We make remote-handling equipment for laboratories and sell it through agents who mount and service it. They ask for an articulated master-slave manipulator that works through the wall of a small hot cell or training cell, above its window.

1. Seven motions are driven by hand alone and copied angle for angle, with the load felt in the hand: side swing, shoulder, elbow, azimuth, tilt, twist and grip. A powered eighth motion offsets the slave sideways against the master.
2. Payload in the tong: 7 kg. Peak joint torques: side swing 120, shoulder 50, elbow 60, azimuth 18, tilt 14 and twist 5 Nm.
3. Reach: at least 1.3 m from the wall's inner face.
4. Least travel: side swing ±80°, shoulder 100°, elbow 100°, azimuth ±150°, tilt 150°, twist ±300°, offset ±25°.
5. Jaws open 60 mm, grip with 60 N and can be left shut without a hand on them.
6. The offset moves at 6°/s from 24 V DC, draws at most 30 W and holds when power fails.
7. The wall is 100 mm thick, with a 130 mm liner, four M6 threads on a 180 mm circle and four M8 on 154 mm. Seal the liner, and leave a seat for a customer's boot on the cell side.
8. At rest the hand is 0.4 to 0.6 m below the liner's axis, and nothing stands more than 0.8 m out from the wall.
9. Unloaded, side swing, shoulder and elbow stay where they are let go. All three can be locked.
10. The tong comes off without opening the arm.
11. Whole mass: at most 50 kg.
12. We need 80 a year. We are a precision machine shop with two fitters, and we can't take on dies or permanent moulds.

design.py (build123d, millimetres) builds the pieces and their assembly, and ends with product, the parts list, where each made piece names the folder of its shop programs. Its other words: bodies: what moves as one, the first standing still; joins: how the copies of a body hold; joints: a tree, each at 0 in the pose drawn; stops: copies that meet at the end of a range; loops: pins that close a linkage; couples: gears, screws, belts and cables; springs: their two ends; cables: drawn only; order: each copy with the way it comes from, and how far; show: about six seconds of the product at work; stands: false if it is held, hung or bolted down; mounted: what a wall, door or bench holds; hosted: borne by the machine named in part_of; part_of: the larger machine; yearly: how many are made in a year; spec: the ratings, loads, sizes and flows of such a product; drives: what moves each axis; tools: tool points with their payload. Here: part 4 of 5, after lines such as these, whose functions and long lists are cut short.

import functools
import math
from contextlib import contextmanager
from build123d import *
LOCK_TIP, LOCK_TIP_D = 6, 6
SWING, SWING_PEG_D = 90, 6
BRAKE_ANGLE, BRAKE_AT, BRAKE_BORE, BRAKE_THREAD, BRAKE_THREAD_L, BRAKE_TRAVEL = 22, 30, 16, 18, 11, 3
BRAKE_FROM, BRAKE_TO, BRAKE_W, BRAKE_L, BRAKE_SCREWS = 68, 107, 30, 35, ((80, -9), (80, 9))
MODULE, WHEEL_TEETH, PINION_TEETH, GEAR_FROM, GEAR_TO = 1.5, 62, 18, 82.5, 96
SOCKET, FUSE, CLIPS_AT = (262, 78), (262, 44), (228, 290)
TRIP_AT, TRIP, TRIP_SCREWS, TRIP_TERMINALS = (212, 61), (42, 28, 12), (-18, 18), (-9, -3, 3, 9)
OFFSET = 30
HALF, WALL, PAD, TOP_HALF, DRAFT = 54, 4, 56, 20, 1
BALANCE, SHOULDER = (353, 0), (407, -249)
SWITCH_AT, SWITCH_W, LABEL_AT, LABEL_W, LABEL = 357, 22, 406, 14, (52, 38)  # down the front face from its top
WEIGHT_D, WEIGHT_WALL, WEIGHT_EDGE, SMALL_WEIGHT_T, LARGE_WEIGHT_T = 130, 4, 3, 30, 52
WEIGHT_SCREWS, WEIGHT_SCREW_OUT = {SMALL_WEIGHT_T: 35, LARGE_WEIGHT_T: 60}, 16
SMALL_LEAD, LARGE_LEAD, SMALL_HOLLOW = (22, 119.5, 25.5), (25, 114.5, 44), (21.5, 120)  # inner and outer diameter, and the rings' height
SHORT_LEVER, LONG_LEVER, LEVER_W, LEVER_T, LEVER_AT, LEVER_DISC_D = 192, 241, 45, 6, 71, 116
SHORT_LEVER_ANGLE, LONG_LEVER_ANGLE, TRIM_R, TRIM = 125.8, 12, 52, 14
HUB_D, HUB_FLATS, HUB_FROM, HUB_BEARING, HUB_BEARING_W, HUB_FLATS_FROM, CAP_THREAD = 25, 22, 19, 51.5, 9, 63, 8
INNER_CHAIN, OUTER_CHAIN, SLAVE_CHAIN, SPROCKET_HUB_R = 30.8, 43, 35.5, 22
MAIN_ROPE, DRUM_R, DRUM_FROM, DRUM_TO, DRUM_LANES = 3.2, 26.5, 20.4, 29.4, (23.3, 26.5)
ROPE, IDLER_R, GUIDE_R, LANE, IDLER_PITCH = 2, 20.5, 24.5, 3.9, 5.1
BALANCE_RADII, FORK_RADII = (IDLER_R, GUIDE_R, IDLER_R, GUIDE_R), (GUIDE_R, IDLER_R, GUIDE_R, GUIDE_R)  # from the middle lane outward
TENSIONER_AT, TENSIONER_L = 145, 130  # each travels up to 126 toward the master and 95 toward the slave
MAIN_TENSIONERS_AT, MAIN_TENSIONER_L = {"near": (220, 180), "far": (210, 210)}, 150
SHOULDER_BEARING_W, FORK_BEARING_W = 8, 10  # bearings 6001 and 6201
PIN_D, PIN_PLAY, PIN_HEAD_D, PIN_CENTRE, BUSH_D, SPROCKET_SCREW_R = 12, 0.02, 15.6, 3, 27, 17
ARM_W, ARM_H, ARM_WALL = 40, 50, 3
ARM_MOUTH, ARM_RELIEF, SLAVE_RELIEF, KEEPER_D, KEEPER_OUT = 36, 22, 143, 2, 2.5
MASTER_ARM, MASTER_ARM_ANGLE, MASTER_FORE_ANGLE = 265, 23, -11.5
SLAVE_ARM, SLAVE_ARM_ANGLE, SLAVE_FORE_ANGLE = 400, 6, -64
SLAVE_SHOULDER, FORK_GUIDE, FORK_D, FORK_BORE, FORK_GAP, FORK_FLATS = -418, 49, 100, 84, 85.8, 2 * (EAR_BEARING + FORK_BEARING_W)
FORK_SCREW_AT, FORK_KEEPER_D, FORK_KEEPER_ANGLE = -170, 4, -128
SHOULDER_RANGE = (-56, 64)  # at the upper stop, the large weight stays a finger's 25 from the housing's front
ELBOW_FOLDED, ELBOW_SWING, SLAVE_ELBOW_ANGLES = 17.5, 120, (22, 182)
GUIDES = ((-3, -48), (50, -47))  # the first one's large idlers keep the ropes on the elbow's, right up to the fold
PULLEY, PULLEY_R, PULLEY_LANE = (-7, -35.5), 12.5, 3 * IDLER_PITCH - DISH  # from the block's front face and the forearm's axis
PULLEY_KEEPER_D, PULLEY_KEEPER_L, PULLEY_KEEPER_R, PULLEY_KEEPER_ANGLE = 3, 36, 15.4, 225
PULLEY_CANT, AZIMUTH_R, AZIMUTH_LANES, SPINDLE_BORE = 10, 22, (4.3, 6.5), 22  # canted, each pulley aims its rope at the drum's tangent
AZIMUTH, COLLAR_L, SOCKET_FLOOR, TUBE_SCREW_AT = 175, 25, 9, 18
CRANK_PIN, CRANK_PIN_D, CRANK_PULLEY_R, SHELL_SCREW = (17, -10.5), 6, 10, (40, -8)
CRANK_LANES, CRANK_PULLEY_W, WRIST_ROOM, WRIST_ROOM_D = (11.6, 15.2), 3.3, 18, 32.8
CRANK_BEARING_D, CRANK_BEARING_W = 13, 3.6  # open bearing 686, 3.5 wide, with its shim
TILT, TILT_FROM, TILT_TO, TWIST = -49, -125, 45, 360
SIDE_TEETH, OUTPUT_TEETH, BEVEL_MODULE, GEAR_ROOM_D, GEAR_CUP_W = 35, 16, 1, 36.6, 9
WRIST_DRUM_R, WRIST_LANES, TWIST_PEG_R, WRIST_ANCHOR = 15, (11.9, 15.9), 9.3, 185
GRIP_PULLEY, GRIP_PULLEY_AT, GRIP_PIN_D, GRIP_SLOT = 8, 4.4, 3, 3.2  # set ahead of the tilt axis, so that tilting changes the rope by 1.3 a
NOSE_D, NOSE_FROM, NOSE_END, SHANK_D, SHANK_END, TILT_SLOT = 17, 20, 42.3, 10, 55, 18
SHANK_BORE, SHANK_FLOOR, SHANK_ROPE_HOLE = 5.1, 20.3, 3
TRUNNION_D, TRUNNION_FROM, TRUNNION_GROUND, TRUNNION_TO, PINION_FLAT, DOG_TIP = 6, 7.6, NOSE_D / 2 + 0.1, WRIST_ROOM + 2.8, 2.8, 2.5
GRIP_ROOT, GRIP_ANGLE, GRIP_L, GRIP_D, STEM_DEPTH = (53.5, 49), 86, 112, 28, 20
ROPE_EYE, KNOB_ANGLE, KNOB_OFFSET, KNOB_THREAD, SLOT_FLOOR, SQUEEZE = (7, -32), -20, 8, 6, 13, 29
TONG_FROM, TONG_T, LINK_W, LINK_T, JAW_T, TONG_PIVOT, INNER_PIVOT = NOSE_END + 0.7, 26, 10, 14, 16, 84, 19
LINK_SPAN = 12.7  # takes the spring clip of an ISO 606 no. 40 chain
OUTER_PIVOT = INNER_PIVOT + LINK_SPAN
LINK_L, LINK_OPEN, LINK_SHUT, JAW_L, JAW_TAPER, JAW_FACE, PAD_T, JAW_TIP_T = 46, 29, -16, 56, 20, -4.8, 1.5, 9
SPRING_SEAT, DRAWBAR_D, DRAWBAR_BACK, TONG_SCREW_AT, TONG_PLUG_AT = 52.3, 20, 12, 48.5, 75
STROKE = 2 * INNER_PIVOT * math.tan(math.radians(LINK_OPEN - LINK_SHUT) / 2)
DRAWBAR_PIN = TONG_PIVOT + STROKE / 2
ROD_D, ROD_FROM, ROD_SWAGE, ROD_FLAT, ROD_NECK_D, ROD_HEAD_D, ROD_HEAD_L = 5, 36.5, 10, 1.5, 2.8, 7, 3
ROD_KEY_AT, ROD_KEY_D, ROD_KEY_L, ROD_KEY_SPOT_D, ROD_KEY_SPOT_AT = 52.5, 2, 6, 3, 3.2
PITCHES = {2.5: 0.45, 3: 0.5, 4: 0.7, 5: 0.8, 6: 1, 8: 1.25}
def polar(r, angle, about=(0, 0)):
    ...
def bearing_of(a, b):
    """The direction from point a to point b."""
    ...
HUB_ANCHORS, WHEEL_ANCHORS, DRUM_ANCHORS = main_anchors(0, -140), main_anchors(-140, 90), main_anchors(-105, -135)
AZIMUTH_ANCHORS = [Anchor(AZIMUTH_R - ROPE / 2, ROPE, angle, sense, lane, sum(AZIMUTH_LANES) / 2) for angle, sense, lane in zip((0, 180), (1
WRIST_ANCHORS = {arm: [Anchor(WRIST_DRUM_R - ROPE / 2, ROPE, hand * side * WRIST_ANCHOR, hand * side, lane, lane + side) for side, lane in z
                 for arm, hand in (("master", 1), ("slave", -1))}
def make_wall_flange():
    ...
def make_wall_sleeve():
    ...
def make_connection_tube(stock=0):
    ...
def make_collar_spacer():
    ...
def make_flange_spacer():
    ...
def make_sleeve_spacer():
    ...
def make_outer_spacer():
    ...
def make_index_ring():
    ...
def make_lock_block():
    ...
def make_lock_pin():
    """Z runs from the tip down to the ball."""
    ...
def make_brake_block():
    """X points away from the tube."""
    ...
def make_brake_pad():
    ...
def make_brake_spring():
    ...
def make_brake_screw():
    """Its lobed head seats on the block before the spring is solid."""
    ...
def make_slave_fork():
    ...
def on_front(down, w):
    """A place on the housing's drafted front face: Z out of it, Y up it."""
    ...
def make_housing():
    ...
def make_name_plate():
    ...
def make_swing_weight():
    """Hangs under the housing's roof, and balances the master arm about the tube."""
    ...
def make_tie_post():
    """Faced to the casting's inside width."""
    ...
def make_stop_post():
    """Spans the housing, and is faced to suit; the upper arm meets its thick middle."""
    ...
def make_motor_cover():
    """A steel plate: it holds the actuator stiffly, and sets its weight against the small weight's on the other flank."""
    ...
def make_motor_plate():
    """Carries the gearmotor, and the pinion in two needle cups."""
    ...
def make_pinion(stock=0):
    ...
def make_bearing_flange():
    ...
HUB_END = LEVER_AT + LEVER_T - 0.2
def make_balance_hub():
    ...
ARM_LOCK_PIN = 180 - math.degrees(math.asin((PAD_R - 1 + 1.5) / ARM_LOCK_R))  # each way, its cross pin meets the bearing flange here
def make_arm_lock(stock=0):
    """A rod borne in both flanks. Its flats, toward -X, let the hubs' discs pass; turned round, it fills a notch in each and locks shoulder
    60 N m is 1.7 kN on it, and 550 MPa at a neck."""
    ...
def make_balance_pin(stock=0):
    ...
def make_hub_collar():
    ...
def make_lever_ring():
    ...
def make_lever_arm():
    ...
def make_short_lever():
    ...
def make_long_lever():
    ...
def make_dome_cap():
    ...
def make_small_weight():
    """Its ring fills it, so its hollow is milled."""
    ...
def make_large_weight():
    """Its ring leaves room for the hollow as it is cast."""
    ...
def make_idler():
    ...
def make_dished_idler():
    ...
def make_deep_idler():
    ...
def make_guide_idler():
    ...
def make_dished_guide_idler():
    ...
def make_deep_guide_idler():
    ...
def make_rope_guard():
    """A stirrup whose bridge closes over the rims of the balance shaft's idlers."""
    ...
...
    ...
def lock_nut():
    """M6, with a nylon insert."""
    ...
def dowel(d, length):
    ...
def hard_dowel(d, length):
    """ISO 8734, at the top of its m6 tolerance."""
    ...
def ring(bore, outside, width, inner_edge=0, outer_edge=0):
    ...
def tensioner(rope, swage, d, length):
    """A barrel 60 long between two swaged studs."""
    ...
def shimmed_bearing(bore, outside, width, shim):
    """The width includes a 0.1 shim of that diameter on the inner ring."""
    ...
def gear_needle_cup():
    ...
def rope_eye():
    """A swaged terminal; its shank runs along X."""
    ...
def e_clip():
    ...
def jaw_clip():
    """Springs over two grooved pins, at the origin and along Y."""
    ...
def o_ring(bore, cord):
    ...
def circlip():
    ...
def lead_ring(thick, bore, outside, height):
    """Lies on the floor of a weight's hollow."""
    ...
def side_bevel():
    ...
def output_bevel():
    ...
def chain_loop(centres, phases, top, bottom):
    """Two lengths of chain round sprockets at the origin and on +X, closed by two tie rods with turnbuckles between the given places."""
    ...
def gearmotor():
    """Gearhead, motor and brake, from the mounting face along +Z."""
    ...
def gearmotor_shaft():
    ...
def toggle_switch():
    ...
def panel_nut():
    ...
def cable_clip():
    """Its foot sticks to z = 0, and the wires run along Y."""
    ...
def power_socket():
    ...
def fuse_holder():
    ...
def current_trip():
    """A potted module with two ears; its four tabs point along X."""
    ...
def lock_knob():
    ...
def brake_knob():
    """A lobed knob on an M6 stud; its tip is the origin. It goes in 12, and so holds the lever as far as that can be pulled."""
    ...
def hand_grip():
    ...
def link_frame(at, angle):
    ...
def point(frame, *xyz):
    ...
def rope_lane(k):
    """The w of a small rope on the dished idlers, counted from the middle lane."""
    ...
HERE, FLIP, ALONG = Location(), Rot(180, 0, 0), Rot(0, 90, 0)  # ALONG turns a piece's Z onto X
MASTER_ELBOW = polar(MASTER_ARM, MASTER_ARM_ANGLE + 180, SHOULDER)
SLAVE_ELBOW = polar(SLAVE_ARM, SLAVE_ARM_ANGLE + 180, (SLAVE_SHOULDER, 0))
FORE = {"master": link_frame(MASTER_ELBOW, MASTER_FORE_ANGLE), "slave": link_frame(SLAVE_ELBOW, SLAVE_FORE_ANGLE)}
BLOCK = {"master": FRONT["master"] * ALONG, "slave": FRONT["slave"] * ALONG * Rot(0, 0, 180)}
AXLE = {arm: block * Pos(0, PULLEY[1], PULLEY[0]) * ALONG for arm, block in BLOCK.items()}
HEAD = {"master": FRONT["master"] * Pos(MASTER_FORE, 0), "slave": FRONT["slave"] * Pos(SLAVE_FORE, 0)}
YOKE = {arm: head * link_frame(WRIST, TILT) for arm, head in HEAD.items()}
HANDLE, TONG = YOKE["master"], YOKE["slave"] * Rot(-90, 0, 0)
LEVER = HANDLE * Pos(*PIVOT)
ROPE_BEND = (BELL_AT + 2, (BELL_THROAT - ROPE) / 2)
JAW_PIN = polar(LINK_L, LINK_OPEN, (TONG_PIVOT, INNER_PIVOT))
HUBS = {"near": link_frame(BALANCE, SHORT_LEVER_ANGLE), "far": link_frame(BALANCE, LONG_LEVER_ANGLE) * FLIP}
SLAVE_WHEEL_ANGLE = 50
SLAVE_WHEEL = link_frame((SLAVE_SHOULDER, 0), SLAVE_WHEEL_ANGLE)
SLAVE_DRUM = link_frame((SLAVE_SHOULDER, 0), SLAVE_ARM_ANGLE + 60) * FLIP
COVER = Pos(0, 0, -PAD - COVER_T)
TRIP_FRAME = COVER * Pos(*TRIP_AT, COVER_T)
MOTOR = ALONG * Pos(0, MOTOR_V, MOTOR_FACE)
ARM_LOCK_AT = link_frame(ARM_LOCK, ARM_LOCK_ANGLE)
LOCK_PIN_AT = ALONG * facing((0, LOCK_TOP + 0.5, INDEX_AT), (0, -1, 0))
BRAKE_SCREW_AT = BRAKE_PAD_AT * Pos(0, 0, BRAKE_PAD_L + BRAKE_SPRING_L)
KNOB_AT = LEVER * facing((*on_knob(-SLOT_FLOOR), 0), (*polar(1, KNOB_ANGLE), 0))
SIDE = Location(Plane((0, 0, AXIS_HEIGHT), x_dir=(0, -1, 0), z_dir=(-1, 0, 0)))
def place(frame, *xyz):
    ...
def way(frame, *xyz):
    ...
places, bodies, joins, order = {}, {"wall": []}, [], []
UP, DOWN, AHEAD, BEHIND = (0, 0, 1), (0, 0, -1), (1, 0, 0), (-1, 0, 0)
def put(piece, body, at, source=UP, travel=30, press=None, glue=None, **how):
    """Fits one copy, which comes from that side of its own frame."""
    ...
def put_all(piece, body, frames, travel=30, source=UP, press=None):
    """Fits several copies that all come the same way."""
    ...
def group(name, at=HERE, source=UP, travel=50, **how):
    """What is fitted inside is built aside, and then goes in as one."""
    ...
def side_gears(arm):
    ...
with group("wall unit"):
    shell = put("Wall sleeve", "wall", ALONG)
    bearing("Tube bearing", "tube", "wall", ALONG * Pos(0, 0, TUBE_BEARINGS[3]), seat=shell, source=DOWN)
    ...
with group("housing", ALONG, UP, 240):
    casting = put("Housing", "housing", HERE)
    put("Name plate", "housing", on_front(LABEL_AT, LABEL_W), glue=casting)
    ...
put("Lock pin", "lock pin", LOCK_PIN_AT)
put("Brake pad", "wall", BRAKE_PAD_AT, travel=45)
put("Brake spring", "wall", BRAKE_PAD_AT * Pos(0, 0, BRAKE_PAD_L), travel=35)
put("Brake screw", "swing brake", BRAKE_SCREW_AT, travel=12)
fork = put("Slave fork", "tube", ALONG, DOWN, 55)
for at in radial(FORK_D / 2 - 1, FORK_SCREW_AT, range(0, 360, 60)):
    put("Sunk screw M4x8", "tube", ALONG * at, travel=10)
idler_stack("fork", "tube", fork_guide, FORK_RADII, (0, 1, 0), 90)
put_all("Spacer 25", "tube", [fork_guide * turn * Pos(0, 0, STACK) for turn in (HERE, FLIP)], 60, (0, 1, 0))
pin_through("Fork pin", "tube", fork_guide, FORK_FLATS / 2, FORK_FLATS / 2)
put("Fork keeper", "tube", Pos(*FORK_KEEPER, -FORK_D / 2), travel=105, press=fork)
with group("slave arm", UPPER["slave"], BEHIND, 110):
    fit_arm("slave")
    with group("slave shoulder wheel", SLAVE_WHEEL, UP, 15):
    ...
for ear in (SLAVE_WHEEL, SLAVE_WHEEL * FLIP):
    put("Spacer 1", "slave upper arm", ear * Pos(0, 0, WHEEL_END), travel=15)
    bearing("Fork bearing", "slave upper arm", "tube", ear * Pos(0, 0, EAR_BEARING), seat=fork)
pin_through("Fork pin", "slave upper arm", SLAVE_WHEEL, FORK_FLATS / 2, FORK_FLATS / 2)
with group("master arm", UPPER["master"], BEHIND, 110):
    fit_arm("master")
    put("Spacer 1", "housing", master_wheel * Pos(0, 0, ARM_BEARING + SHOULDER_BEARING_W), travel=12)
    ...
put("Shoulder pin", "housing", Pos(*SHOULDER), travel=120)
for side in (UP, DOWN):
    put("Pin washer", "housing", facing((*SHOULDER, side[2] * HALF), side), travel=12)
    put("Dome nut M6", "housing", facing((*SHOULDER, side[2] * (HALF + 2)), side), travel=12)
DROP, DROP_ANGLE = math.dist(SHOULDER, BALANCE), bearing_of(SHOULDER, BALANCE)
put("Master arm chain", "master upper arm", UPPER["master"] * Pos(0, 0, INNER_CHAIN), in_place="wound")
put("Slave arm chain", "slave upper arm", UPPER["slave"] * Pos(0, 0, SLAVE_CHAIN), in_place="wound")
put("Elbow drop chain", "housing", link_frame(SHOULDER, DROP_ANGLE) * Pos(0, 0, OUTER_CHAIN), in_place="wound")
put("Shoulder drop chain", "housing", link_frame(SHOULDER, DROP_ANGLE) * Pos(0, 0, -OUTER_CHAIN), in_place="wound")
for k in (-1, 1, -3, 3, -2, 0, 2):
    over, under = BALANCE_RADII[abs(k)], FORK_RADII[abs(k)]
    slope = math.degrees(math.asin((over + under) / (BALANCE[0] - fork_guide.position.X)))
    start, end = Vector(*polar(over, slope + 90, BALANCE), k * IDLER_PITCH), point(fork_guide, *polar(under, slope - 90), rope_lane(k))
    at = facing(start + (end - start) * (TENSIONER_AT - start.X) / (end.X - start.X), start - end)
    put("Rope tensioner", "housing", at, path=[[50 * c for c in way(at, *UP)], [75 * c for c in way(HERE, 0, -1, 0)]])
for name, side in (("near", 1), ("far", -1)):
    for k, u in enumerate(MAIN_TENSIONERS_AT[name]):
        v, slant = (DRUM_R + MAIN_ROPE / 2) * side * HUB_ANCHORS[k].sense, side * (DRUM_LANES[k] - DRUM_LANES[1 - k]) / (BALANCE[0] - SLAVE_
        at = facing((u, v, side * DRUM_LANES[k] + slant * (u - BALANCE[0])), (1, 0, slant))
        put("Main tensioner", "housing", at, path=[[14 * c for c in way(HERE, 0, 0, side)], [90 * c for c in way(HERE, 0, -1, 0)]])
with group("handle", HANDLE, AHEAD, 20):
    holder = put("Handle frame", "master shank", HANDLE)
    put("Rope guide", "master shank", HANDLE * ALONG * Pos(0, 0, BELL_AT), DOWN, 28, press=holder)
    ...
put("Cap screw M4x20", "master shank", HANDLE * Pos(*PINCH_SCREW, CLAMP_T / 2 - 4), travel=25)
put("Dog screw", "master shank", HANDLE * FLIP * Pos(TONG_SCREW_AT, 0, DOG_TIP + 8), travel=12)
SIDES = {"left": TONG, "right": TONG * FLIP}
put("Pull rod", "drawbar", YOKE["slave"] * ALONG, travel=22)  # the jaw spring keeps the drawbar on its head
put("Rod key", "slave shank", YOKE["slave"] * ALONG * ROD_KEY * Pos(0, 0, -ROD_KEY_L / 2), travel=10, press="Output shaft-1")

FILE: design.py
with group("tong", TONG, AHEAD, 45, turn={"at": place(TONG, 0, 0, 0), "axis": way(TONG, *AHEAD), "angle": 90}):
    palm = put("Tong body", "slave shank", TONG)
    put("Jaw spring", "slave shank", TONG * ALONG * Pos(0, 0, SPRING_SEAT), travel=55)
    with group("drawbar", TONG, AHEAD, 35):
        bar = put("Drawbar", "drawbar", TONG * ALONG * Pos(0, 0, DRAWBAR_PIN))
        for name, side in SIDES.items():
            put("Inner link", f"{name} inner link", side * link_frame((TONG_PIVOT, INNER_PIVOT), LINK_OPEN), polar(1, 90 - LINK_OPEN) + (0,))
        put("Dowel 4x18", "drawbar", TONG * Pos(DRAWBAR_PIN, 0, -9), travel=22, press=bar)
    for name, side in SIDES.items():
        put("Outer link", f"{name} outer link", side * link_frame((TONG_PIVOT, OUTER_PIVOT), LINK_OPEN), AHEAD, 20)
    put_all("Dowel 4x26", "slave shank", [TONG * Pos(*at, -TONG_T / 2) for at in TONG_PIVOTS], press=palm)
    for name, side in SIDES.items():
        at = side * Pos(*JAW_PIN)
        jaw = put("Jaw", f"{name} jaw", at, AHEAD, 15)
        put_all("Jaw pin", f"{name} jaw", [at * Pos(0, b, -JAW_T / 2) for b in (0, LINK_SPAN)], 20, DOWN)
        put("Jaw clip", f"{name} jaw", at * Pos(0, 0, JAW_T / 2 + 0.1), in_place="opened")
        put("Jaw pad", f"{name} jaw", at * Pos(0, JAW_FACE) * Rot(90, 0, 0), travel=5, glue=jaw)
    put("Grease plug", "slave shank", TONG * Pos(TONG_PLUG_AT, 0, TONG_T / 2), travel=6)
put("Dog screw", "slave shank", TONG * FLIP * Pos(TONG_SCREW_AT, 0, DOG_TIP + 8), travel=12)

for name, size, length, thick in (("near", "Small", SHORT_LEVER, SMALL_WEIGHT_T), ("far", "Large", LONG_LEVER, LARGE_WEIGHT_T)):
    hub, body = HUBS[name], f"{name} hub"
    put("Hub collar", body, hub * Pos(0, 0, HUB_BEARING + HUB_BEARING_W), travel=20)
    put("Lever arm" if name == "near" else "Lever ring", body, hub * Pos(0, 0, HUB_FLATS_FROM), travel=15)
    put("Short lever" if name == "near" else "Long lever", body, hub * Pos(0, 0, LEVER_AT), travel=10)
    put("Dome cap", body, hub * Pos(0, 0, LEVER_AT + LEVER_T), travel=12)
    if name == "near":
        put("Washer M8", body, hub * Pos(TRIM_R, 0, LEVER_AT + LEVER_T), travel=5)
        put("Cap screw M8x16", body, hub * Pos(TRIM_R, 0, LEVER_AT + LEVER_T + 1.6), travel=20)
    at = hub * Pos(length, 0, LEVER_AT + LEVER_T) if name == "near" else hub * Pos(length, 0, LEVER_AT) * FLIP
    with group(f"{size} weight", at, UP, 10):
        cup = put(f"{size} weight", body, at)
        put(f"{size} lead ring", body, at, DOWN, 60, glue=cup)
    put(f"Cap screw M6x{WEIGHT_SCREWS[thick]}", body, at * Pos(0, 0, WEIGHT_SCREWS[thick] - WEIGHT_SCREW_OUT), travel=70)
    put("Washer M6", body, at * FLIP * Pos(0, 0, LEVER_T), travel=11)
    put("Lock nut M6", body, at * FLIP * Pos(0, 0, LEVER_T + 1.6), travel=10)


# ---------------------------------------------------------------- ropes and wires

def run(frame, nodes, first=None, last=None, least=0):
    """A rope's points over nodes (body, centre, radius, height) in a frame's plane. A positive radius is passed counter-clockwise; first and last are the angles of anchors on the end drums.
    Two heights make a helix."""
    headings = [bearing_of(a[1], b[1]) + math.degrees(math.asin((a[2] - b[2]) / math.dist(a[1], b[1]))) for a, b in zip(nodes, nodes[1:])]
    points = []
    for k, (body, centre, r, z) in enumerate(nodes):
        sense, come, go = math.copysign(1, r), headings[max(k - 1, 0)], headings[min(k, len(headings) - 1)]
        anchored = (k == 0 and first is not None, k == len(headings) and last is not None)
        come, go = first + 90 * sense if anchored[0] else come, last + 90 * sense if anchored[1] else go
        floor = least if any(anchored) else -30
        wrap = (sense * (go - come) - floor) % 360 + floor if r else 0
        count = math.ceil(wrap / 50) if wrap > 8 else 0
        longer = come if k == len(headings) or k and math.dist(nodes[k - 1][1], centre) > math.dist(nodes[k + 1][1], centre) else go
        low, high = z if isinstance(z, tuple) else (z, z)
        for n, angle in enumerate([come + sense * wrap * n / count for n in range(count + 1)] if count else [longer]):
            points.append([body, place(frame, *polar(r, angle - 90, centre), low + (high - low) * n / max(count, 1)), way(frame, *polar(1, angle), 0)])
    return points


def backward(points):
    return [[body, at, [-c for c in heading]] for body, at, heading in points[::-1]]


def flat(frame, *xy):
    return tuple(point(frame, *xy, 0))[:2]


def through_arms(k):
    """The idlers of one lane, from the master's cheeks to the slave's elbow."""
    w = rope_lane(k)
    return [("master elbow", flat(FORE["master"], *GUIDES[0]), -GUIDE_R, w), ("master upper arm", MASTER_ELBOW, IDLER_R, w), ("housing", SHOULDER, IDLER_R, w),
            ("housing", BALANCE, BALANCE_RADII[abs(k)], k * IDLER_PITCH), ("tube", (SLAVE_SHOULDER + FORK_GUIDE, 0), -FORK_RADII[abs(k)], w),
            ("tube", (SLAVE_SHOULDER, 0), IDLER_R, w), ("slave upper arm", SLAVE_ELBOW, IDLER_R, w)]


def through_forearms(k, crank):
    return [("master forearm", flat(HEAD["master"], *CRANK_PIN), CRANK_PULLEY_R, crank), ("master elbow", flat(FORE["master"], *GUIDES[1]), IDLER_R, rope_lane(k)), *through_arms(k),
            ("slave forearm", flat(HEAD["slave"], *CRANK_PIN), -CRANK_PULLEY_R, crank)]


def anchor(frame, angle):
    return bearing_of(flat(frame, 0, 0), flat(frame, *polar(1, angle)))


def main_rope(hub, slave, slave_body, k):
    """It changes lanes on its way, so that its tensioner clears the tube's bore."""
    side, start, end = 1 if hub == "near" else -1, HUB_ANCHORS[k], (WHEEL_ANCHORS if hub == "near" else DRUM_ANCHORS)[1 - k]
    r = (DRUM_R + MAIN_ROPE / 2) * side * start.sense
    return run(HERE, [(f"{hub} hub", BALANCE, r, side * start.lane), (slave_body, (SLAVE_SHOULDER, 0), r, side * end.lane)], anchor(HUBS[hub], start.angle), anchor(slave, end.angle))


def azimuth_rope(side):
    w, ends = side * PULLEY_LANE, {}
    pulley = {arm: (f"{arm} elbow", flat(axle, 0, 0), -PULLEY_R, w) for arm, axle in AXLE.items()}
    middle = run(HERE, [pulley["master"], *through_arms(3 * side), pulley["slave"]])[1:-1]
    for arm, x, (_, idler_point, _) in (("master", -side, middle[0]), ("slave", side, middle[-1])):
        end, seat, elbow = AZIMUTH_ANCHORS[x > 0], AXLE[arm] * PULLEY_SEATS[x < 0], f"{arm} elbow"
        drum = run(BLOCK[arm], [(elbow, (x * PULLEY_SEATS[0].position.Z, PULLEY[1]), 0, PULLEY[0] + PULLEY_R), (f"{arm} forearm", (0, 0), x * AZIMUTH_R, end.lane)], last=end.angle)
        aim = tuple(point((SIDE * seat).inverse(), *idler_point))[:2]
        ends[arm] = backward(drum)[:-1] + run(seat, [(elbow, (0, 0), x * PULLEY_R, 0), (elbow, aim, 0, 0)], 90 + 90 * x)[:-1]
    return ends["master"] + middle + backward(ends["slave"])


def wrist_rope(gear, k):
    side = 1 if gear == "near" else -1
    r, helix = WRIST_DRUM_R * side * WRIST_ANCHORS["master"][k].sense, (side * WRIST_LANES[k], side * (WRIST_LANES[k] + (-0.8 if k else 0.8) * ROPE))
    drums = {arm: (f"{arm} {gear} gear", flat(YOKE[arm], 0, 0), r, helix[::turn]) for arm, turn in (("master", 1), ("slave", -1))}
    return run(HERE, [drums["master"], *through_forearms(side * (k + 1), side * CRANK_LANES[k]), drums["slave"]],
               *(anchor(side_gears(arm)[gear], WRIST_ANCHORS[arm][k].angle) for arm in ("master", "slave")), least=260)


def grip_rope():
    shank_points = lambda arm, spots: [(f"{arm} {body}", flat(YOKE[arm], a, 0), 0, 0) for body, a in spots]
    return run(HERE, [("grip lever", flat(LEVER, *ROPE_EYE), 0, 0), ("master shank", flat(HANDLE, *ROPE_BEND), 0, 0), *shank_points("master", [("yoke", GRIP_PULLEY_AT)]), *through_forearms(0, 0),
                      *shank_points("slave", (("yoke", GRIP_PULLEY_AT), ("shank", SHANK_FLOOR))), ("drawbar", flat(YOKE["slave"], ROD_FROM + ROD_SWAGE - 1, 0), 0, 0)])


def wire(finish, *points):
    return {"d": 2, "finish": finish, "through": [["housing", p] for p in points]}


def terminal(w, x, y):
    return place(on_front(SWITCH_AT, w), x, y, -WALL - 13)


def trip_tab(k, out=0):
    return place(TRIP_FRAME, TRIP[0] / 2 + 5 + out, TRIP_TERMINALS[k], TRIP[2] - 3 + out / 2)


def down_the_front(w, lane, x, row):
    """From above the balance shaft, through the clips on the front wall, to a row of a switch's terminals."""
    inside = lambda down, across, depth: place(on_front(down, across), 0, 0, -depth)
    return [place(HERE, 320, 62, lane), inside(155, lane, 9), *(inside(down, lane, 6.5) for down in (175, 200)), *(inside(down + end, lane, 8) for down in CLIPS_AT for end in (-8, 8)),
            inside(315, w - x, 9), inside(SWITCH_AT - 10 - row, w - x, 25), terminal(w, x, row)]


STEEL_ROPE = "stainless steel"

# Main ropes: 3.2 mm (1/8 inch) 7 x 19 stainless control cable. They break at 7.8 kN, and carry 2.7 kN at most.
# Wrist, azimuth and grip: 2 mm 7 x 49 stainless rope, which breaks at 2.5 kN. The wrist's are set to 200 N and the azimuth's to 250 N, so that no return rope goes slack
# with 7 kg in the level tong (0.39 kN in the tight one) or at the azimuth's rated 11 N m; at its peak it carries 0.82 kN, and keepers hold the slack one in its grooves.
# The rope gives 1 mm to 50 N, so 7 kg in the level tong droop it by 14 degrees. The grip rope has no preload but the jaw spring's: its tensioner sets the jaws' opening.
# The 0.074 wires bend to 710 MPa on the crank pulleys, and to 900 MPa on the grip pulleys, where the rated 60 N of grip add 200; they break at 1700.
# A rope is two halves. Each has its nipple dropped into its drum's open pocket (in a wrist, before the near shell goes on) and its bare end threaded through the arm;
# the two ends are then swaged to the tensioner's studs. The nipples are not drawn
# Electrics. One rail: 24 V DC, 4 A, from the separate 100 W box through the socket. Plus runs through the slow 1.6 A fuse to the on-off toggle, which
# breaks both poles and is the stop. The reversing toggle, sprung to its middle, feeds the gearmotor (0.8 A rated) through the current trip. That opens at 1.2 A,
# which is the gearhead's 35 N m and 115 N m at the joint, and closes again when the toggle is let go. The motor's brake lifts
# only while it is fed, and its own cut-outs end the offset. All wires are 0.75 mm2. There are no sensors and no board.
# The wires end in push-on terminals, so that the actuator comes out with its cover; they are drawn as bare ends
cables = [
    *({"d": MAIN_ROPE, "finish": STEEL_ROPE, "through": main_rope(*ends, k)} for ends in (("far", SLAVE_DRUM, "slave upper arm"), ("near", SLAVE_WHEEL, "slave wheel")) for k in (0, 1)),
    *({"d": ROPE, "finish": STEEL_ROPE, "through": azimuth_rope(side)} for side in (1, -1)),
    *({"d": ROPE, "finish": STEEL_ROPE, "through": wrist_rope(gear, k)} for gear in ("near", "far") for k in (0, 1)),
    {"d": ROPE, "finish": STEEL_ROPE, "through": grip_rope()},
    wire("red plastic", place(COVER, SOCKET[0], SOCKET[1] - 1.5, 13), place(COVER, SOCKET[0] + 4, 70, 24), place(COVER, FUSE[0] + 4, 56, 26), place(COVER, FUSE[0], FUSE[1] + 5, 24)),
    wire("red plastic", place(COVER, *FUSE, 30), place(COVER, FUSE[0] + 14, FUSE[1], 40), place(HERE, 300, 50, 5), *down_the_front(SWITCH_W, 9, -2.5, 4.5)),
    wire("black plastic", place(COVER, SOCKET[0], SOCKET[1] + 1.5, 13), place(COVER, SOCKET[0] + 12, SOCKET[1] + 2, 32), place(HERE, 300, 72, 2), *down_the_front(SWITCH_W, 6, 2.5, 4.5)),
    *(wire(colour, terminal(SWITCH_W, x, 0), place(on_front(SWITCH_AT + 10, SWITCH_W), x, 0, -25), place(on_front(SWITCH_AT + 30 - x, 16), 0, 0, -9),
           place(on_front(SWITCH_AT + 30 - x, -16), 0, 0, -9), place(on_front(SWITCH_AT + 16, -SWITCH_W), -x, 0, -21), terminal(-SWITCH_W, -x, -4.5)) for colour, x in (("red plastic", -2.5), ("black plastic", 2.5))),
    *(wire(colour, trip_tab(k), trip_tab(k, 8), place(HERE, FUSE[0], 52 + 4 * k, -31), place(HERE, 296, 54 + 4 * k, -24), *down_the_front(-SWITCH_W, lane, x, 0))
      for colour, k, lane, x in (("brown plastic", 0, -6, -2.5), ("blue plastic", 1, -9, 2.5))),
    *(wire(colour, trip_tab(k), trip_tab(k, 8), place(MOTOR, 28, v, 137), place(MOTOR, 20, v, 159), place(MOTOR, 9, v, 160), place(MOTOR, 6, v, 152))
      for colour, k, v in (("brown plastic", 2, 3), ("blue plastic", 3, 8))),
]


# ---------------------------------------------------------------- joints

def hinge(name, on, moves, frame, limits=None, **more):
    """A hinge about a frame's Z."""
    return {"name": name, "type": "hinge", "on": on, "moves": moves, "at": place(frame, 0, 0, 0), "axis": way(frame, *UP), **({"range": list(limits)} if limits else {}), **more}


def screw_joint(name, on, frame, pitch, travel, **more):
    """A screw that is turned in against its frame's Z."""
    return {**hinge(name, on, name, frame * FLIP, (0, round(360 * travel / pitch)), **more), "type": "screw", "pitch": pitch}


FOLD = MASTER_ARM_ANGLE - MASTER_FORE_ANGLE - ELBOW_FOLDED
SLAVE_BEND = SLAVE_ARM_ANGLE - SLAVE_FORE_ANGLE
TILT_RANGE, BEVEL_RATIO = (TILT_FROM - TILT, TILT_TO - TILT), OUTPUT_TEETH / SIDE_TEETH
KNOB_TRAVEL = (SLOT_FLOOR + (KNOB_OFFSET - KNOB_THREAD / 2 + 0.5) * math.sin(math.radians(SQUEEZE))) / math.cos(math.radians(SQUEEZE)) - SLOT_FLOOR
# The lock pin holds the side swing at seven places, and the arm lock shoulder and elbow at every 20 degrees; each goes in only there, which its joint doesn't say
# The slave's elbow has 160 degrees between its own stops; the chains use 120 of them, chosen when they are laid
# The grip's range ends where the pads meet. The lever then goes on as the rope stretches: thin sheet gets 60 N at 40 degrees and 100 N at the lever's end, 46
joints = [
    hinge("side swing", "wall", "housing", ALONG, (-SWING, SWING), holds_by=["Brake pad-1", "Index ring-1"]),
    hinge("offset", "housing", "tube", ALONG * Pos(0, 0, 45), (-OFFSET, OFFSET)),
    hinge("pinion", "housing", "pinion", MOTOR),
    hinge("shoulder", "housing", "master upper arm", Pos(*SHOULDER), SHOULDER_RANGE, holds_by="hand"),
    hinge("far hub", "housing", "far hub", Pos(*BALANCE)),
    hinge("slave shoulder", "tube", "slave upper arm", Pos(SLAVE_SHOULDER, 0), SHOULDER_RANGE),
    hinge("elbow", "master upper arm", "master elbow", FORE["master"], (FOLD - ELBOW_SWING, FOLD), holds_by="hand"),
    hinge("master wheel", "master upper arm", "master wheel", Pos(*SHOULDER, INNER_CHAIN)),
    hinge("near hub", "far hub", "near hub", Pos(*BALANCE, OUTER_CHAIN)),
    hinge("slave wheel", "slave upper arm", "slave wheel", Pos(SLAVE_SHOULDER, 0, SLAVE_CHAIN)),
    hinge("slave elbow", "slave upper arm", "slave elbow", FORE["slave"], (SLAVE_BEND - SLAVE_ELBOW_ANGLES[1], SLAVE_BEND - SLAVE_ELBOW_ANGLES[0])),
    *(joint for arm, name, held in (("master", "", {"holds_by": "hand"}), ("slave", "slave ", {})) for joint in (
        hinge(f"{name}azimuth", f"{arm} elbow", f"{arm} forearm", BLOCK[arm], (-AZIMUTH, AZIMUTH), **held),
        hinge(f"{name}tilt", f"{arm} forearm", f"{arm} yoke", YOKE[arm], TILT_RANGE, **held),
        hinge(f"{name}twist", f"{arm} yoke", f"{arm} shank", YOKE[arm] * Pos(29, 0) * ALONG, (-TWIST, TWIST), **held),
        hinge(f"{arm} near gear", f"{arm} yoke", f"{arm} near gear", YOKE[arm] * Pos(0, 0, 11)),
        hinge(f"{arm} far gear", f"{arm} yoke", f"{arm} far gear", YOKE[arm] * Pos(0, 0, -11)))),
    hinge("grip", "master shank", "grip lever", LEVER, (0, SQUEEZE), holds_by="hand"),
    {**hinge("drawbar", "slave shank", "drawbar", TONG * Pos(DRAWBAR_PIN, 0) * ALONG * FLIP, (0, round(STROKE, 2))), "type": "slide"},
    *(joint for name, side in SIDES.items() for joint in (
        hinge(f"{name} inner link", "slave shank", f"{name} inner link", side * Pos(TONG_PIVOT, INNER_PIVOT)),
        hinge(f"{name} outer link", "slave shank", f"{name} outer link", side * Pos(TONG_PIVOT, OUTER_PIVOT)),
        hinge(f"{name} jaw", f"{name} inner link", f"{name} jaw", side * Pos(*JAW_PIN)))),
    screw_joint("lock pin", "wall", LOCK_PIN_AT, PITCHES[8], LOCK_TIP + 0.5),
    screw_joint("swing brake", "wall", BRAKE_SCREW_AT, 1, BRAKE_TRAVEL),
    hinge("arm lock", "housing", "arm lock", ARM_LOCK_AT, (0, round(2 * ARM_LOCK_PIN)), holds_by=["Lock ring-1", "Housing-1"]),
    screw_joint("brake knob", "grip lever", KNOB_AT, PITCHES[KNOB_THREAD], KNOB_TRAVEL, after={"grip": SQUEEZE}),
]
loops = [loop for name, side in SIDES.items() for loop in (
    {"between": [f"{name} inner link", "drawbar"], "type": "slot", "at": place(side, DRAWBAR_PIN, 0, LINK_T / 2 - 1), "axis": way(side, *UP), "along": way(side, *polar(1, LINK_OPEN + CRANK_ANGLE), 0)},
    {"between": [f"{name} jaw", f"{name} outer link"], "at": place(side, JAW_PIN[0], JAW_PIN[1] + LINK_SPAN, 0), "axis": way(side, *UP)})]


def couple(follows, drive, between, **how):
    return {"follows": follows, "drive": drive, "between": list(between), **how}


def by_rope(follows, drive, ratio=1):
    return {"follows": follows, "drive": drive, "ratio": ratio, "cable": True}


# The slave's pieces are fitted first, and so have the lower numbers.
# Ropes wind on and off equal drums, so each pair gives 1:1; as drawn, their points turn with the drums
# The tilt has no rope of its own: the four wrist ropes tilt when both gears turn one way, and twist when they turn apart
couples = [
    couple("pinion", "offset", ("Pinion-1", "Connection tube-1"), ratio=-WHEEL_TEETH / PINION_TEETH),
    couple("far hub", "shoulder", ("Balance hub-2", "Shoulder sprocket-1"), belt="Shoulder drop chain-1"),
    by_rope("slave shoulder", "far hub"),
    couple("master wheel", "elbow", ("Double sprocket-1", "Elbow sprocket-1"), belt="Master arm chain-1"),
    couple("near hub", "master wheel", ("Balance hub-1", "Double sprocket-1"), belt="Elbow drop chain-1"),
    by_rope("slave wheel", "near hub"),
    couple("slave elbow", "slave wheel", ("Slave sprocket-1", "Slave wheel-1"), belt="Slave arm chain-1"),
    by_rope("slave azimuth", "azimuth"),
    by_rope("slave tilt", "tilt"),
    couple("master near gear", "twist", ("Side bevel-3", "Output bevel-2"), ratio=-BEVEL_RATIO),
    couple("master far gear", "twist", ("Side bevel-4", "Output bevel-2"), ratio=BEVEL_RATIO),
    by_rope("slave near gear", "master near gear"),
    by_rope("slave far gear", "master far gear"),
    couple("slave twist", "slave near gear", ("Output bevel-1", "Side bevel-1"), ratio=-1 / BEVEL_RATIO),
    by_rope("drawbar", "grip", STROKE / SQUEEZE),
]
stops = [{"joint": joint, "at": at, "between": list(pair)} for joint, ends, pair in (
    ("side swing", (-SWING, SWING), ("Swing peg-1", "Wall flange-1")),
    ("shoulder", SHOULDER_RANGE[:1], ("Master upper arm-1", "Stop post-1")),
    ("shoulder", SHOULDER_RANGE[1:], ("Buffer block-1", "Housing-1")),
    ("elbow", (FOLD - ELBOW_SWING, FOLD), ("Elbow peg-2", "Master far cheek-1")),
    ("azimuth", (-AZIMUTH, AZIMUTH), ("Azimuth drum-1", "Elbow block-1")),
    ("tilt", TILT_RANGE, ("Yoke-2", "Near wrist shell-2")),
    ("twist", (-TWIST, TWIST), ("Gear peg-3", "Yoke-2")),
    ("arm lock", (0, round(2 * ARM_LOCK_PIN)), ("Spring pin-1", "Bearing flange-2")),
    ("grip", (0,), ("Brake knob-1", "Handle frame-1")),
    ("grip", (SQUEEZE,), ("Jaw pad-1", "Jaw pad-2"))) for at in ends]


def copies(piece, shape):
    return [at * shape for at in places[piece]]


if __name__ == "__main__":
    assembly = Compound(children=[
        *copies("Wall flange", make_wall_flange()),  # Wall flange
        *copies("Wall sleeve", make_wall_sleeve()),  # Wall sleeve
        *copies("Connection tube", make_connection_tube()),  # Connection tube
        *copies("Collar spacer", make_collar_spacer()),  # Collar spacer
        *copies("Flange spacer", make_flange_spacer()),  # Flange spacer
        *copies("Sleeve spacer", make_sleeve_spacer()),  # Sleeve spacer
        *copies("Outer spacer", make_outer_spacer()),  # Outer spacer
        *copies("Index ring", make_index_ring()),  # Index ring
        *copies("Lock block", make_lock_block()),  # Lock block
        *copies("Lock pin", make_lock_pin()),  # Lock pin
        *copies("Brake block", make_brake_block()),  # Brake block
        *copies("Brake pad", make_brake_pad()),  # Brake pad
        *copies("Brake spring", make_brake_spring()),  # Brake spring
        *copies("Brake screw", make_brake_screw()),  # Brake screw
        *copies("Slave fork", make_slave_fork()),  # Slave fork
        *copies("Housing", make_housing()),  # Housing
        *copies("Name plate", make_name_plate()),  # Name plate
        *copies("Tie post", make_tie_post()),  # Tie post
        *copies("Stop post", make_stop_post()),  # Stop post
        *copies("Swing weight", make_swing_weight()),  # Swing weight
        *copies("Motor cover", make_motor_cover()),  # Motor cover
        *copies("Motor plate", make_motor_plate()),  # Motor plate
        *copies("Pinion", make_pinion()),  # Pinion
        *copies("Bearing flange", make_bearing_flange()),  # Bearing flange
        *copies("Balance hub", make_balance_hub()),  # Balance hub
        *copies("Balance pin", make_balance_pin()),  # Balance pin
        *copies("Arm lock", make_arm_lock()),  # Arm lock
        *copies("Hub collar", make_hub_collar()),  # Hub collar
        *copies("Lever arm", make_lever_arm()),  # Lever arm
        *copies("Lever ring", make_lever_ring()),  # Lever ring
        *copies("Short lever", make_short_lever()),  # Short lever
        *copies("Long lever", make_long_lever()),  # Long lever
        *copies("Dome cap", make_dome_cap()),  # Dome cap
        *copies("Small weight", make_small_weight()),  # Small weight
        *copies("Large weight", make_large_weight()),  # Large weight
        *copies("Idler", make_idler()),  # Idler
        *copies("Dished idler", make_dished_idler()),  # Dished idler
        *copies("Deep idler", make_deep_idler()),  # Deep idler
        *copies("Guide idler", make_guide_idler()),  # Guide idler
        *copies("Dished guide idler", make_dished_guide_idler()),  # Dished guide idler
        *copies("Deep guide idler", make_deep_guide_idler()),  # Deep guide idler
        *copies("Rope guard", make_rope_guard()),  # Rope guard
        *copies("Spacer 1", make_spacer_1()),  # Spacer 1
        *copies("Spacer 2", make_spacer_2()),  # Spacer 2
        *copies("Spacer 4", make_spacer_4()),  # Spacer 4
        *copies("Spacer 8", make_spacer_8()),  # Spacer 8
        *copies("Spacer 17", make_spacer_17()),  # Spacer 17
        *copies("Spacer 25", make_spacer_25()),  # Spacer 25
        *copies("Pin washer", make_pin_washer()),  # Pin washer
        *copies("Elbow pin", make_elbow_pin()),  # Elbow pin
        *copies("Guide pin", make_guide_pin()),  # Guide pin
        *copies("Fork pin", make_fork_pin()),  # Fork pin
        *copies("Shoulder pin", make_shoulder_pin()),  # Shoulder pin
        *copies("Bearing bush", make_bearing_bush()),  # Bearing bush
        *copies("Shoulder bush", make_shoulder_bush()),  # Shoulder bush
        *copies("Arm plug", make_arm_plug()),  # Arm plug
        *copies("Elbow sprocket", make_elbow_sprocket()),  # Elbow sprocket
        *copies("Slave sprocket", make_slave_sprocket()),  # Slave sprocket
        *copies("Double sprocket", make_double_sprocket()),  # Double sprocket
        *copies("Shoulder sprocket", make_shoulder_sprocket()),  # Shoulder sprocket
        *copies("Slave wheel", make_slave_wheel()),  # Slave wheel
        *copies("Slave drum", make_slave_drum()),  # Slave drum
        *copies("Master upper arm", make_master_upper_arm()),  # Master upper arm
        *copies("Slave upper arm", make_slave_upper_arm()),  # Slave upper arm
        *copies("Arm web", make_arm_web()),  # Arm web
        *copies("Buffer plate", make_buffer_plate()),  # Buffer plate
        *copies("Buffer block", make_buffer_block()),  # Buffer block
        *copies("Master near cheek", make_master_near_cheek()),  # Master near cheek
        *copies("Master far cheek", make_master_far_cheek()),  # Master far cheek
        *copies("Slave near cheek", make_slave_near_cheek()),  # Slave near cheek
        *copies("Slave far cheek", make_slave_far_cheek()),  # Slave far cheek
        *copies("Elbow block", make_elbow_block()),  # Elbow block
        *copies("Slave elbow block", make_slave_elbow_block()),  # Slave elbow block
        *copies("Azimuth drum", make_azimuth_drum()),  # Azimuth drum
        *copies("Slave azimuth drum", make_slave_azimuth_drum()),  # Slave azimuth drum
        *copies("Pulley axle", make_pulley_axle()),  # Pulley axle
        *copies("Azimuth pulley", make_azimuth_pulley()),  # Azimuth pulley
        *copies("Master forearm", make_master_forearm()),  # Master forearm
        *copies("Slave forearm", make_slave_forearm()),  # Slave forearm
        *copies("Wrist neck", make_wrist_neck()),  # Wrist neck
        *copies("Near wrist shell", make_near_wrist_shell()),  # Near wrist shell
        *copies("Far wrist shell", make_far_wrist_shell()),  # Far wrist shell
        *copies("Crank pulley", make_crank_pulley()),  # Crank pulley
        *copies("Crank spacer", make_crank_spacer()),  # Crank spacer
        *copies("Grip pulley", make_grip_pulley()),  # Grip pulley
        *copies("Yoke", make_yoke()),  # Yoke
        *copies("Trunnion bush", make_trunnion_bush()),  # Trunnion bush
        *copies("Wrist drum", make_wrist_drum()),  # Wrist drum
        *copies("Slave wrist drum", make_slave_wrist_drum()),  # Slave wrist drum
        *copies("Output shaft", make_output_shaft()),  # Output shaft
        *copies("Handle frame", make_handle_frame()),  # Handle frame
        *copies("Rope guide", make_rope_guide()),  # Rope guide
        *copies("Grip stem", make_grip_stem()),  # Grip stem
        *copies("Grip cap", make_grip_cap()),  # Grip cap
        *copies("Grip lever", make_grip_lever()),  # Grip lever
        *copies("Eye pin", make_eye_pin()),  # Eye pin
        *copies("Tong body", make_tong_body()),  # Tong body
        *copies("Drawbar", make_drawbar()),  # Drawbar
        *copies("Pull rod", make_pull_rod()),  # Pull rod
        *copies("Inner link", make_inner_link()),  # Inner link
        *copies("Outer link", make_outer_link()),  # Outer link
        *copies("Jaw", make_jaw()),  # Jaw
        *copies("Jaw pin", make_jaw_pin()),  # Jaw pin
        *copies("Jaw pad", make_jaw_pad()),  # Jaw pad
        *copies("Jaw spring", make_jaw_spring()),  # Jaw spring
        *copies("Slave elbow pin", make_slave_elbow_pin()),  # Slave elbow pin
        *copies("Cap screw M3x6", cap_screw(3, 6)),  # Cap screw M3x6
        *copies("Cap screw M3x25", cap_screw(3, 25)),  # Cap screw M3x25
        *copies("Cap screw M4x12", cap_screw(4, 12)),  # Cap screw M4x12
        *copies("Cap screw M4x20", cap_screw(4, 20)),  # Cap screw M4x20
        *copies("Cap screw M5x30", cap_screw(5, 30)),  # Cap screw M5x30
        *copies("Cap screw M6x20", cap_screw(6, 20)),  # Cap screw M6x20
        *copies("Cap screw M6x35", cap_screw(6, 35)),  # Cap screw M6x35
        *copies("Cap screw M6x60", cap_screw(6, 60)),  # Cap screw M6x60
        *copies("Cap screw M8x16", cap_screw(8, 16)),  # Cap screw M8x16
        *copies("Cap screw M8x100", cap_screw(8, 100)),  # Cap screw M8x100
        *copies("Sunk screw M3x6", sunk_screw(3, 6)),  # Sunk screw M3x6
        *copies("Sunk screw M3x12", sunk_screw(3, 12)),  # Sunk screw M3x12
        *copies("Sunk screw M4x8", sunk_screw(4, 8)),  # Sunk screw M4x8
        *copies("Sunk screw M4x10", sunk_screw(4, 10)),  # Sunk screw M4x10
        *copies("Sunk screw M4x12", sunk_screw(4, 12)),  # Sunk screw M4x12
        *copies("Sunk screw M5x16", sunk_screw(5, 16)),  # Sunk screw M5x16
        *copies("Button screw M4x6", button_screw(4, 6)),  # Button screw M4x6
        *copies("Button screw M4x12", button_screw(4, 12)),  # Button screw M4x12
        *copies("Button screw M5x16", button_screw(5, 16)),  # Button screw M5x16
        *copies("Button screw M6x12", button_screw(6, 12)),  # Button screw M6x12
        *copies("Set screw M3x4", set_screw(3, 4)),  # Set screw M3x4
        *copies("Set screw M4x4", set_screw(4, 4)),  # Set screw M4x4
        *copies("Set screw M4x6", set_screw(4, 6)),  # Set screw M4x6
        *copies("Set screw M5x10", set_screw(5, 10)),  # Set screw M5x10
        *copies("Dog screw", dog_screw()),  # Dog screw
        *copies("Grease plug", set_screw(6, 3)),  # Grease plug
        *copies("Wall bolt", hexagon_bolt(6, 30, 10, 4)),  # Wall bolt
        *copies("Wall screw", cap_screw(8, 35)),  # Wall screw
        *copies("Wall seal", o_ring(125, 3)),  # Wall seal
        *copies("Washer M6", ring(6.4, 12, 1.6)),  # Washer M6
        *copies("Lock nut M6", lock_nut()),  # Lock nut M6
        *copies("Washer M8", ring(8.4, 16, 1.6)),  # Washer M8
        *copies("Dome nut M5", dome_nut(5, 8)),  # Dome nut M5
        *copies("Dome nut M6", dome_nut(6, 10)),  # Dome nut M6
        *copies("Buffer stud", turned((0, -30), (2.5, -30), (2.5, 0), (0, 0))),  # Buffer stud
        *copies("Dowel 3x6", dowel(3, 6)),  # Dowel 3x6
        *copies("Spring pin", ring(1.8, 3.04, 16, outer_edge=0.3)),  # Spring pin
        *copies("Rod key", ring(1.2, ROD_KEY_D + 0.04, ROD_KEY_L, outer_edge=0.2)),  # Rod key
        *copies("Dowel 3x22", dowel(3, 22)),  # Dowel 3x22
        *copies("Dowel 4x18", dowel(4, 18)),  # Dowel 4x18
        *copies("Dowel 4x26", dowel(4, 26)),  # Dowel 4x26
        *copies("Dowel 5x10", dowel(5, 10)),  # Dowel 5x10
        *copies("Dowel 6x16", dowel(6, 16)),  # Dowel 6x16
        *copies("Dowel 6x40", dowel(6, ARM_W)),  # Dowel 6x40
        *copies("Rope keeper", dowel(KEEPER_D, ARM_W)),  # Rope keeper
        *copies("Pulley keeper", dowel(PULLEY_KEEPER_D, PULLEY_KEEPER_L)),  # Pulley keeper
        *copies("Fork keeper", dowel(FORK_KEEPER_D, FORK_D)),  # Fork keeper
        *copies("Lever pin", dowel(6, 22)),  # Lever pin
        *copies("Pulley pin", hard_dowel(GRIP_PIN_D, 8)),  # Pulley pin
        *copies("Gear peg", hard_dowel(2.5, 10)),  # Gear peg
        *copies("Crank pin", hard_dowel(CRANK_PIN_D, 40)),  # Crank pin
        *copies("Elbow peg", hard_dowel(6, 45)),  # Elbow peg
        *copies("Swing peg", hard_dowel(6, 16)),  # Swing peg
        *copies("Pivot bearing inner", ring(12, 17.4, 6, inner_edge=0.3)),  # Pivot bearing inner
        *copies("Pivot bearing outer", ring(18, 24, 6, outer_edge=0.3)),  # Pivot bearing outer
        *copies("Shoulder bearing inner", ring(12, 18.4, SHOULDER_BEARING_W, inner_edge=0.3)),  # Shoulder bearing inner
        *copies("Shoulder bearing outer", ring(19, 28, SHOULDER_BEARING_W, outer_edge=0.3)),  # Shoulder bearing outer
        *copies("Fork bearing inner", ring(12, 18.4, FORK_BEARING_W, inner_edge=0.3)),  # Fork bearing inner
        *copies("Fork bearing outer", ring(19, 32, FORK_BEARING_W, outer_edge=0.3)),  # Fork bearing outer
        *copies("Azimuth bearing inner", ring(25, 28.8, 7, inner_edge=0.3)),  # Azimuth bearing inner
        *copies("Azimuth bearing outer", ring(29.4, 37, 7, outer_edge=0.3)),  # Azimuth bearing outer
        *copies("Hub bearing inner", ring(25, 31, HUB_BEARING_W, inner_edge=0.3)),  # Hub bearing inner
        *copies("Hub bearing outer", ring(31.6, 42, HUB_BEARING_W, outer_edge=0.3)),  # Hub bearing outer
        *copies("Tube bearing inner", ring(90, 98, 13, inner_edge=0.3)),  # Tube bearing inner
        *copies("Tube bearing outer", ring(98.6, 115, 13, outer_edge=0.3)),  # Tube bearing outer
        *copies("Idler bearing", shimmed_bearing(PIN_D, 21, IDLER_PITCH, 14.8)),  # Idler bearing
        *copies("Crank bearing", shimmed_bearing(CRANK_PIN_D + 0.01, CRANK_BEARING_D, CRANK_BEARING_W, 8)),  # Crank bearing
        *copies("Pulley bearing", ring(10, 19, 5, 0.3, 0.3)),  # Pulley bearing
        *copies("Pinion needle cup", ring(20.05, 26.04, 10, outer_edge=0.4)),  # Pinion needle cup
        *copies("Hub needle cup", ring(12.05, 16.04, 10, outer_edge=0.4)),  # Hub needle cup
        *copies("Gear needle cup", gear_needle_cup()),  # Gear needle cup

        *copies("Shank needle cup", ring(10.05, 14.04, 12, outer_edge=0.4)),  # Shank needle cup
        *copies("Nose needle cup", ring(10.05, 14.04, 10, outer_edge=0.4)),  # Nose needle cup
        *copies("Thrust washer", ring(6.1, 13, 0.6)),  # Thrust washer
        *copies("Nose washer", ring(10.1, NOSE_D, 0.6)),  # Nose washer
        *copies("Circlip", circlip()),  # Circlip
        *copies("Side bevel", side_bevel()),  # Side bevel
        *copies("Output bevel", output_bevel()),  # Output bevel
        *copies("Master arm chain", chain_loop(MASTER_ARM, (MASTER_FORE_ANGLE - MASTER_ARM_ANGLE, 0), (28, 165), (122, 234))),  # Master arm chain
        *copies("Slave arm chain", chain_loop(SLAVE_ARM, (-SLAVE_BEND, SLAVE_WHEEL_ANGLE - SLAVE_ARM_ANGLE), (30, 325), (76, 370))),  # Slave arm chain
        *copies("Elbow drop chain", chain_loop(DROP, (MASTER_ARM_ANGLE - DROP_ANGLE, SHORT_LEVER_ANGLE - DROP_ANGLE), (60, 155), (100, 195))),  # Elbow drop chain
        *copies("Shoulder drop chain", chain_loop(DROP, (MASTER_ARM_ANGLE - DROP_ANGLE, LONG_LEVER_ANGLE - DROP_ANGLE), (60, 195), (60, 195))),  # Shoulder drop chain
        *copies("Gearmotor", gearmotor()),  # Gearmotor
        *copies("Gearmotor shaft", gearmotor_shaft()),  # Gearmotor shaft
        *copies("Power switch", toggle_switch()),  # Power switch
        *copies("Offset switch", toggle_switch()),  # Offset switch
        *copies("Cable clip", cable_clip()),  # Cable clip
        *copies("Panel nut", panel_nut()),  # Panel nut
        *copies("Rope tensioner", tensioner(ROPE, 3.8, 5, TENSIONER_L)),  # Rope tensioner
        *copies("Main tensioner", tensioner(MAIN_ROPE, 5.5, 8, MAIN_TENSIONER_L)),  # Main tensioner
        *copies("Power socket", power_socket()),  # Power socket
        *copies("Fuse holder", fuse_holder()),  # Fuse holder
        *copies("Current trip", current_trip()),  # Current trip
        *copies("Lock knob", lock_knob()),  # Lock knob
        *copies("Lock ring", o_ring(7.5, 1.5)),  # Lock ring
        *copies("Brake knob", brake_knob()),  # Brake knob
        *copies("Hand grip", hand_grip()),  # Hand grip
        *copies("Rope eye", rope_eye()),  # Rope eye
        *copies("Eye clip", e_clip()),  # Eye clip
        *copies("Jaw clip", jaw_clip()),  # Jaw clip
        *copies("Small lead ring", lead_ring(SMALL_WEIGHT_T, *SMALL_LEAD)),  # Small lead ring
        *copies("Large lead ring", lead_ring(LARGE_WEIGHT_T, *LARGE_LEAD)),  # Large lead ring
    ])


def thread(male, d, pitch, start, end, at=(0, 0)):
    return {"male": male, "d": d, "pitch": pitch, "from": [*at, start], "to": [*at, end]}


def made(folder, material, finish, **more):
    return {"folder": folder, "material": material, "finish": finish, **more}


AL, AL7075, STAINLESS, STEEL, C45 = "aluminium 6061-T6", "aluminium 7075-T6", "stainless steel 303", "mild steel S235", "steel C45"
HARD_STAINLESS = "stainless steel 420"
GREY, CHAMPAGNE, BLACK, CLEAR_ANODISED = "#8f8d86 paint", "#c8bf9c anodised aluminium", "#222224 anodised aluminium", "#d2d0c6 anodised aluminium"
BRIGHT, PLATED, BLACKENED = "stainless steel", "#97958a zinc steel", "blackened steel"

product = {
    "name": "Articulated through-wall master-slave manipulator",
    "yearly": 80,
    "pieces": {
        "Wall flange": made("wall_flange", STEEL, PLATED),
        "Wall sleeve": made("wall_sleeve", AL, CLEAR_ANODISED),
        "Connection tube": made("connection_tube", C45, BLACKENED),
        "Collar spacer": made("collar_spacer", AL, CLEAR_ANODISED),
        "Flange spacer": made("flange_spacer", AL, CLEAR_ANODISED),
        "Sleeve spacer": made("sleeve_spacer", AL, CLEAR_ANODISED),
        "Outer spacer": made("outer_spacer", AL, CLEAR_ANODISED),
        "Index ring": made("index_ring", STEEL, PLATED),
        "Lock block": made("lock_block", AL, CLEAR_ANODISED),
        "Lock pin": made("lock_pin", HARD_STAINLESS, BRIGHT, threads=[thread(True, 8, 1.25, LOCK_TIP, 22)]),
        "Brake block": made("brake_block", AL, CLEAR_ANODISED, threads=[{"male": False, "d": BRAKE_THREAD, "pitch": 1, "from": [BRAKE_TO, 0, BRAKE_AT], "to": [BRAKE_TO - BRAKE_THREAD_L - 2, 0, BRAKE_AT]}]),
        "Brake pad": made("brake_pad", "phenolic laminate", "#8a6238 plastic"),
        "Brake spring": made("brake_spring", "spring steel", BLACKENED),
        "Brake screw": made("brake_screw", STAINLESS, BRIGHT, threads=[thread(True, BRAKE_THREAD, 1, BRAKE_THREAD_L - 2.5, 0)]),
        "Slave fork": made("slave_fork", AL, CHAMPAGNE),
        "Housing": made("housing", "aluminium A356", GREY),
        "Name plate": made("name_plate", "aluminium 5052-H32", CLEAR_ANODISED),
        "Tie post": made("tie_post", AL, CLEAR_ANODISED),
        "Stop post": made("stop_post", AL, CLEAR_ANODISED),
        "Swing weight": made("swing_weight", STEEL, GREY),
        "Motor cover": made("motor_cover", STEEL, GREY),
        "Motor plate": made("motor_plate", AL, CLEAR_ANODISED),
        "Pinion": made("pinion", "case-hardening steel 16MnCr5", BLACKENED),
        "Bearing flange": made("bearing_flange", AL, CLEAR_ANODISED),
        "Balance hub": made("balance_hub", C45, BLACKENED, threads=[thread(False, 18, 1, 68, HUB_END)]),
        "Balance pin": made("balance_pin", "bearing steel 100Cr6", BRIGHT),
        "Arm lock": made("arm_lock", HARD_STAINLESS, BRIGHT),
        "Hub collar": made("hub_collar", STAINLESS, BRIGHT),
        "Lever arm": made("lever_arm", STEEL, PLATED),
        "Lever ring": made("lever_ring", AL, CLEAR_ANODISED),
        "Short lever": made("short_lever", STEEL, PLATED),
        "Long lever": made("long_lever", STEEL, GREY),
        "Dome cap": made("dome_cap", STAINLESS, "chrome", threads=[thread(True, 18, 1, -2.5, -CAP_THREAD)]),
        "Small weight": made("small_weight", "cast iron", GREY),
        "Large weight": made("large_weight", "cast iron", GREY),
        "Idler": made("idler", AL, CLEAR_ANODISED),
        "Dished idler": made("dished_idler", AL, CLEAR_ANODISED),
        "Deep idler": made("deep_idler", AL, CLEAR_ANODISED),
        "Guide idler": made("guide_idler", AL, CLEAR_ANODISED),
        "Dished guide idler": made("dished_guide_idler", AL, CLEAR_ANODISED),
        "Deep guide idler": made("deep_guide_idler", AL, CLEAR_ANODISED),
        "Rope guard": made("rope_guard", "stainless steel 304", BRIGHT),
        "Spacer 1": made("spacer_1", STAINLESS, BRIGHT),
        "Spacer 2": made("spacer_2", STAINLESS, BRIGHT),
        "Spacer 4": made("spacer_4", STAINLESS, BRIGHT),
        "Spacer 8": made("spacer_8", STAINLESS, BRIGHT),
        "Spacer 17": made("spacer_17", STAINLESS, BRIGHT),
        "Spacer 25": made("spacer_25", STAINLESS, BRIGHT),
        "Pin washer": made("pin_washer", STAINLESS, BRIGHT),
        "Elbow pin": made("elbow_pin", HARD_STAINLESS, BRIGHT),
        "Guide pin": made("guide_pin", HARD_STAINLESS, BRIGHT),
        "Fork pin": made("fork_pin", HARD_STAINLESS, BRIGHT),
        "Shoulder pin": made("shoulder_pin", HARD_STAINLESS, BRIGHT),
        "Bearing bush": made("bearing_bush", AL, CHAMPAGNE),
        "Shoulder bush": made("shoulder_bush", AL, CHAMPAGNE),
        "Arm plug": made("arm_plug", STAINLESS, BRIGHT),
        "Elbow sprocket": made("elbow_sprocket", C45, PLATED),
        "Slave sprocket": made("slave_sprocket", C45, PLATED),
        "Double sprocket": made("double_sprocket", C45, BLACKENED),
        "Shoulder sprocket": made("shoulder_sprocket", C45, BLACKENED),
        "Slave wheel": made("slave_wheel", C45, PLATED),
        "Slave drum": made("slave_drum", AL7075, CHAMPAGNE),
        "Master upper arm": made("master_upper_arm", AL, CHAMPAGNE),
        "Slave upper arm": made("slave_upper_arm", AL, CHAMPAGNE),
        "Arm web": made("arm_web", AL, CLEAR_ANODISED),
        "Buffer plate": made("buffer_plate", AL, CHAMPAGNE),
        "Buffer block": made("buffer_block", "phenolic laminate", "#8a6238 plastic"),
        "Master near cheek": made("master_near_cheek", AL, CHAMPAGNE),
        "Master far cheek": made("master_far_cheek", AL, CHAMPAGNE),
        "Slave near cheek": made("slave_near_cheek", AL, CHAMPAGNE),
        "Slave far cheek": made("slave_far_cheek", AL, CHAMPAGNE),
        "Elbow block": made("elbow_block", AL7075, CHAMPAGNE),
        "Slave elbow block": made("slave_elbow_block", AL7075, CHAMPAGNE),
        "Azimuth drum": made("azimuth_drum", AL7075, CHAMPAGNE),
        "Slave azimuth drum": made("slave_azimuth_drum", AL7075, CHAMPAGNE),
        "Pulley axle": made("pulley_axle", AL7075, BLACK),
        "Azimuth pulley": made("azimuth_pulley", AL7075, BLACK),
        "Master forearm": made("master_forearm", AL, CHAMPAGNE),
        "Slave forearm": made("slave_forearm", AL, CHAMPAGNE),
        "Wrist neck": made("wrist_neck", AL, CHAMPAGNE),
        "Near wrist shell": made("near_wrist_shell", AL, CLEAR_ANODISED),
        "Far wrist shell": made("far_wrist_shell", AL, CLEAR_ANODISED),
        "Crank pulley": made("crank_pulley", AL7075, CLEAR_ANODISED),
        "Crank spacer": made("crank_spacer", STAINLESS, BRIGHT),
        "Grip pulley": made("grip_pulley", "phosphor bronze", "bronze"),
        "Yoke": made("yoke", "case-hardening steel 16MnCr5", BLACKENED),
        "Trunnion bush": made("trunnion_bush", "phosphor bronze", "bronze"),
        "Wrist drum": made("wrist_drum", AL7075, CLEAR_ANODISED),
        "Slave wrist drum": made("slave_wrist_drum", AL7075, CLEAR_ANODISED),
        "Output shaft": made("output_shaft", "case-hardening steel 16MnCr5", BLACKENED),
        "Handle frame": made("handle_frame", AL, CHAMPAGNE),
        "Rope guide": made("rope_guide", "acetal (POM)", "black plastic"),
        "Grip stem": made("grip_stem", AL, CHAMPAGNE, threads=[thread(False, 16, 1, GRIP_L - 12, GRIP_L)]),
        "Grip cap": made("grip_cap", AL, CHAMPAGNE, threads=[thread(True, 16, 1, -2.5, -8)]),
        "Grip lever": made("grip_lever", AL, CHAMPAGNE),
        "Eye pin": made("eye_pin", STAINLESS, BRIGHT),
        "Tong body": made("tong_body", AL7075, BLACK),
        "Drawbar": made("drawbar", AL7075, BLACK),
        "Pull rod": made("pull_rod", "stainless steel 316", BRIGHT),
        "Inner link": made("inner_link", AL7075, BLACK),
        "Outer link": made("outer_link", AL7075, BLACK),
        "Jaw": made("jaw", AL7075, BLACK),
        "Jaw pin": made("jaw_pin", STAINLESS, BRIGHT),
        "Jaw pad": made("jaw_pad", "rubber CR", "black rubber"),
        "Jaw spring": made("jaw_spring", "spring steel", BRIGHT),
        "Slave elbow pin": made("slave_elbow_pin", HARD_STAINLESS, BRIGHT),
        "Cap screw M3x6": {"bought": "ISO4762 M3x6", "finish": BLACKENED},
        "Cap screw M3x25": {"bought": "ISO4762 M3x25", "finish": BLACKENED},
        "Cap screw M4x12": {"bought": "ISO4762 M4x12", "finish": BLACKENED},
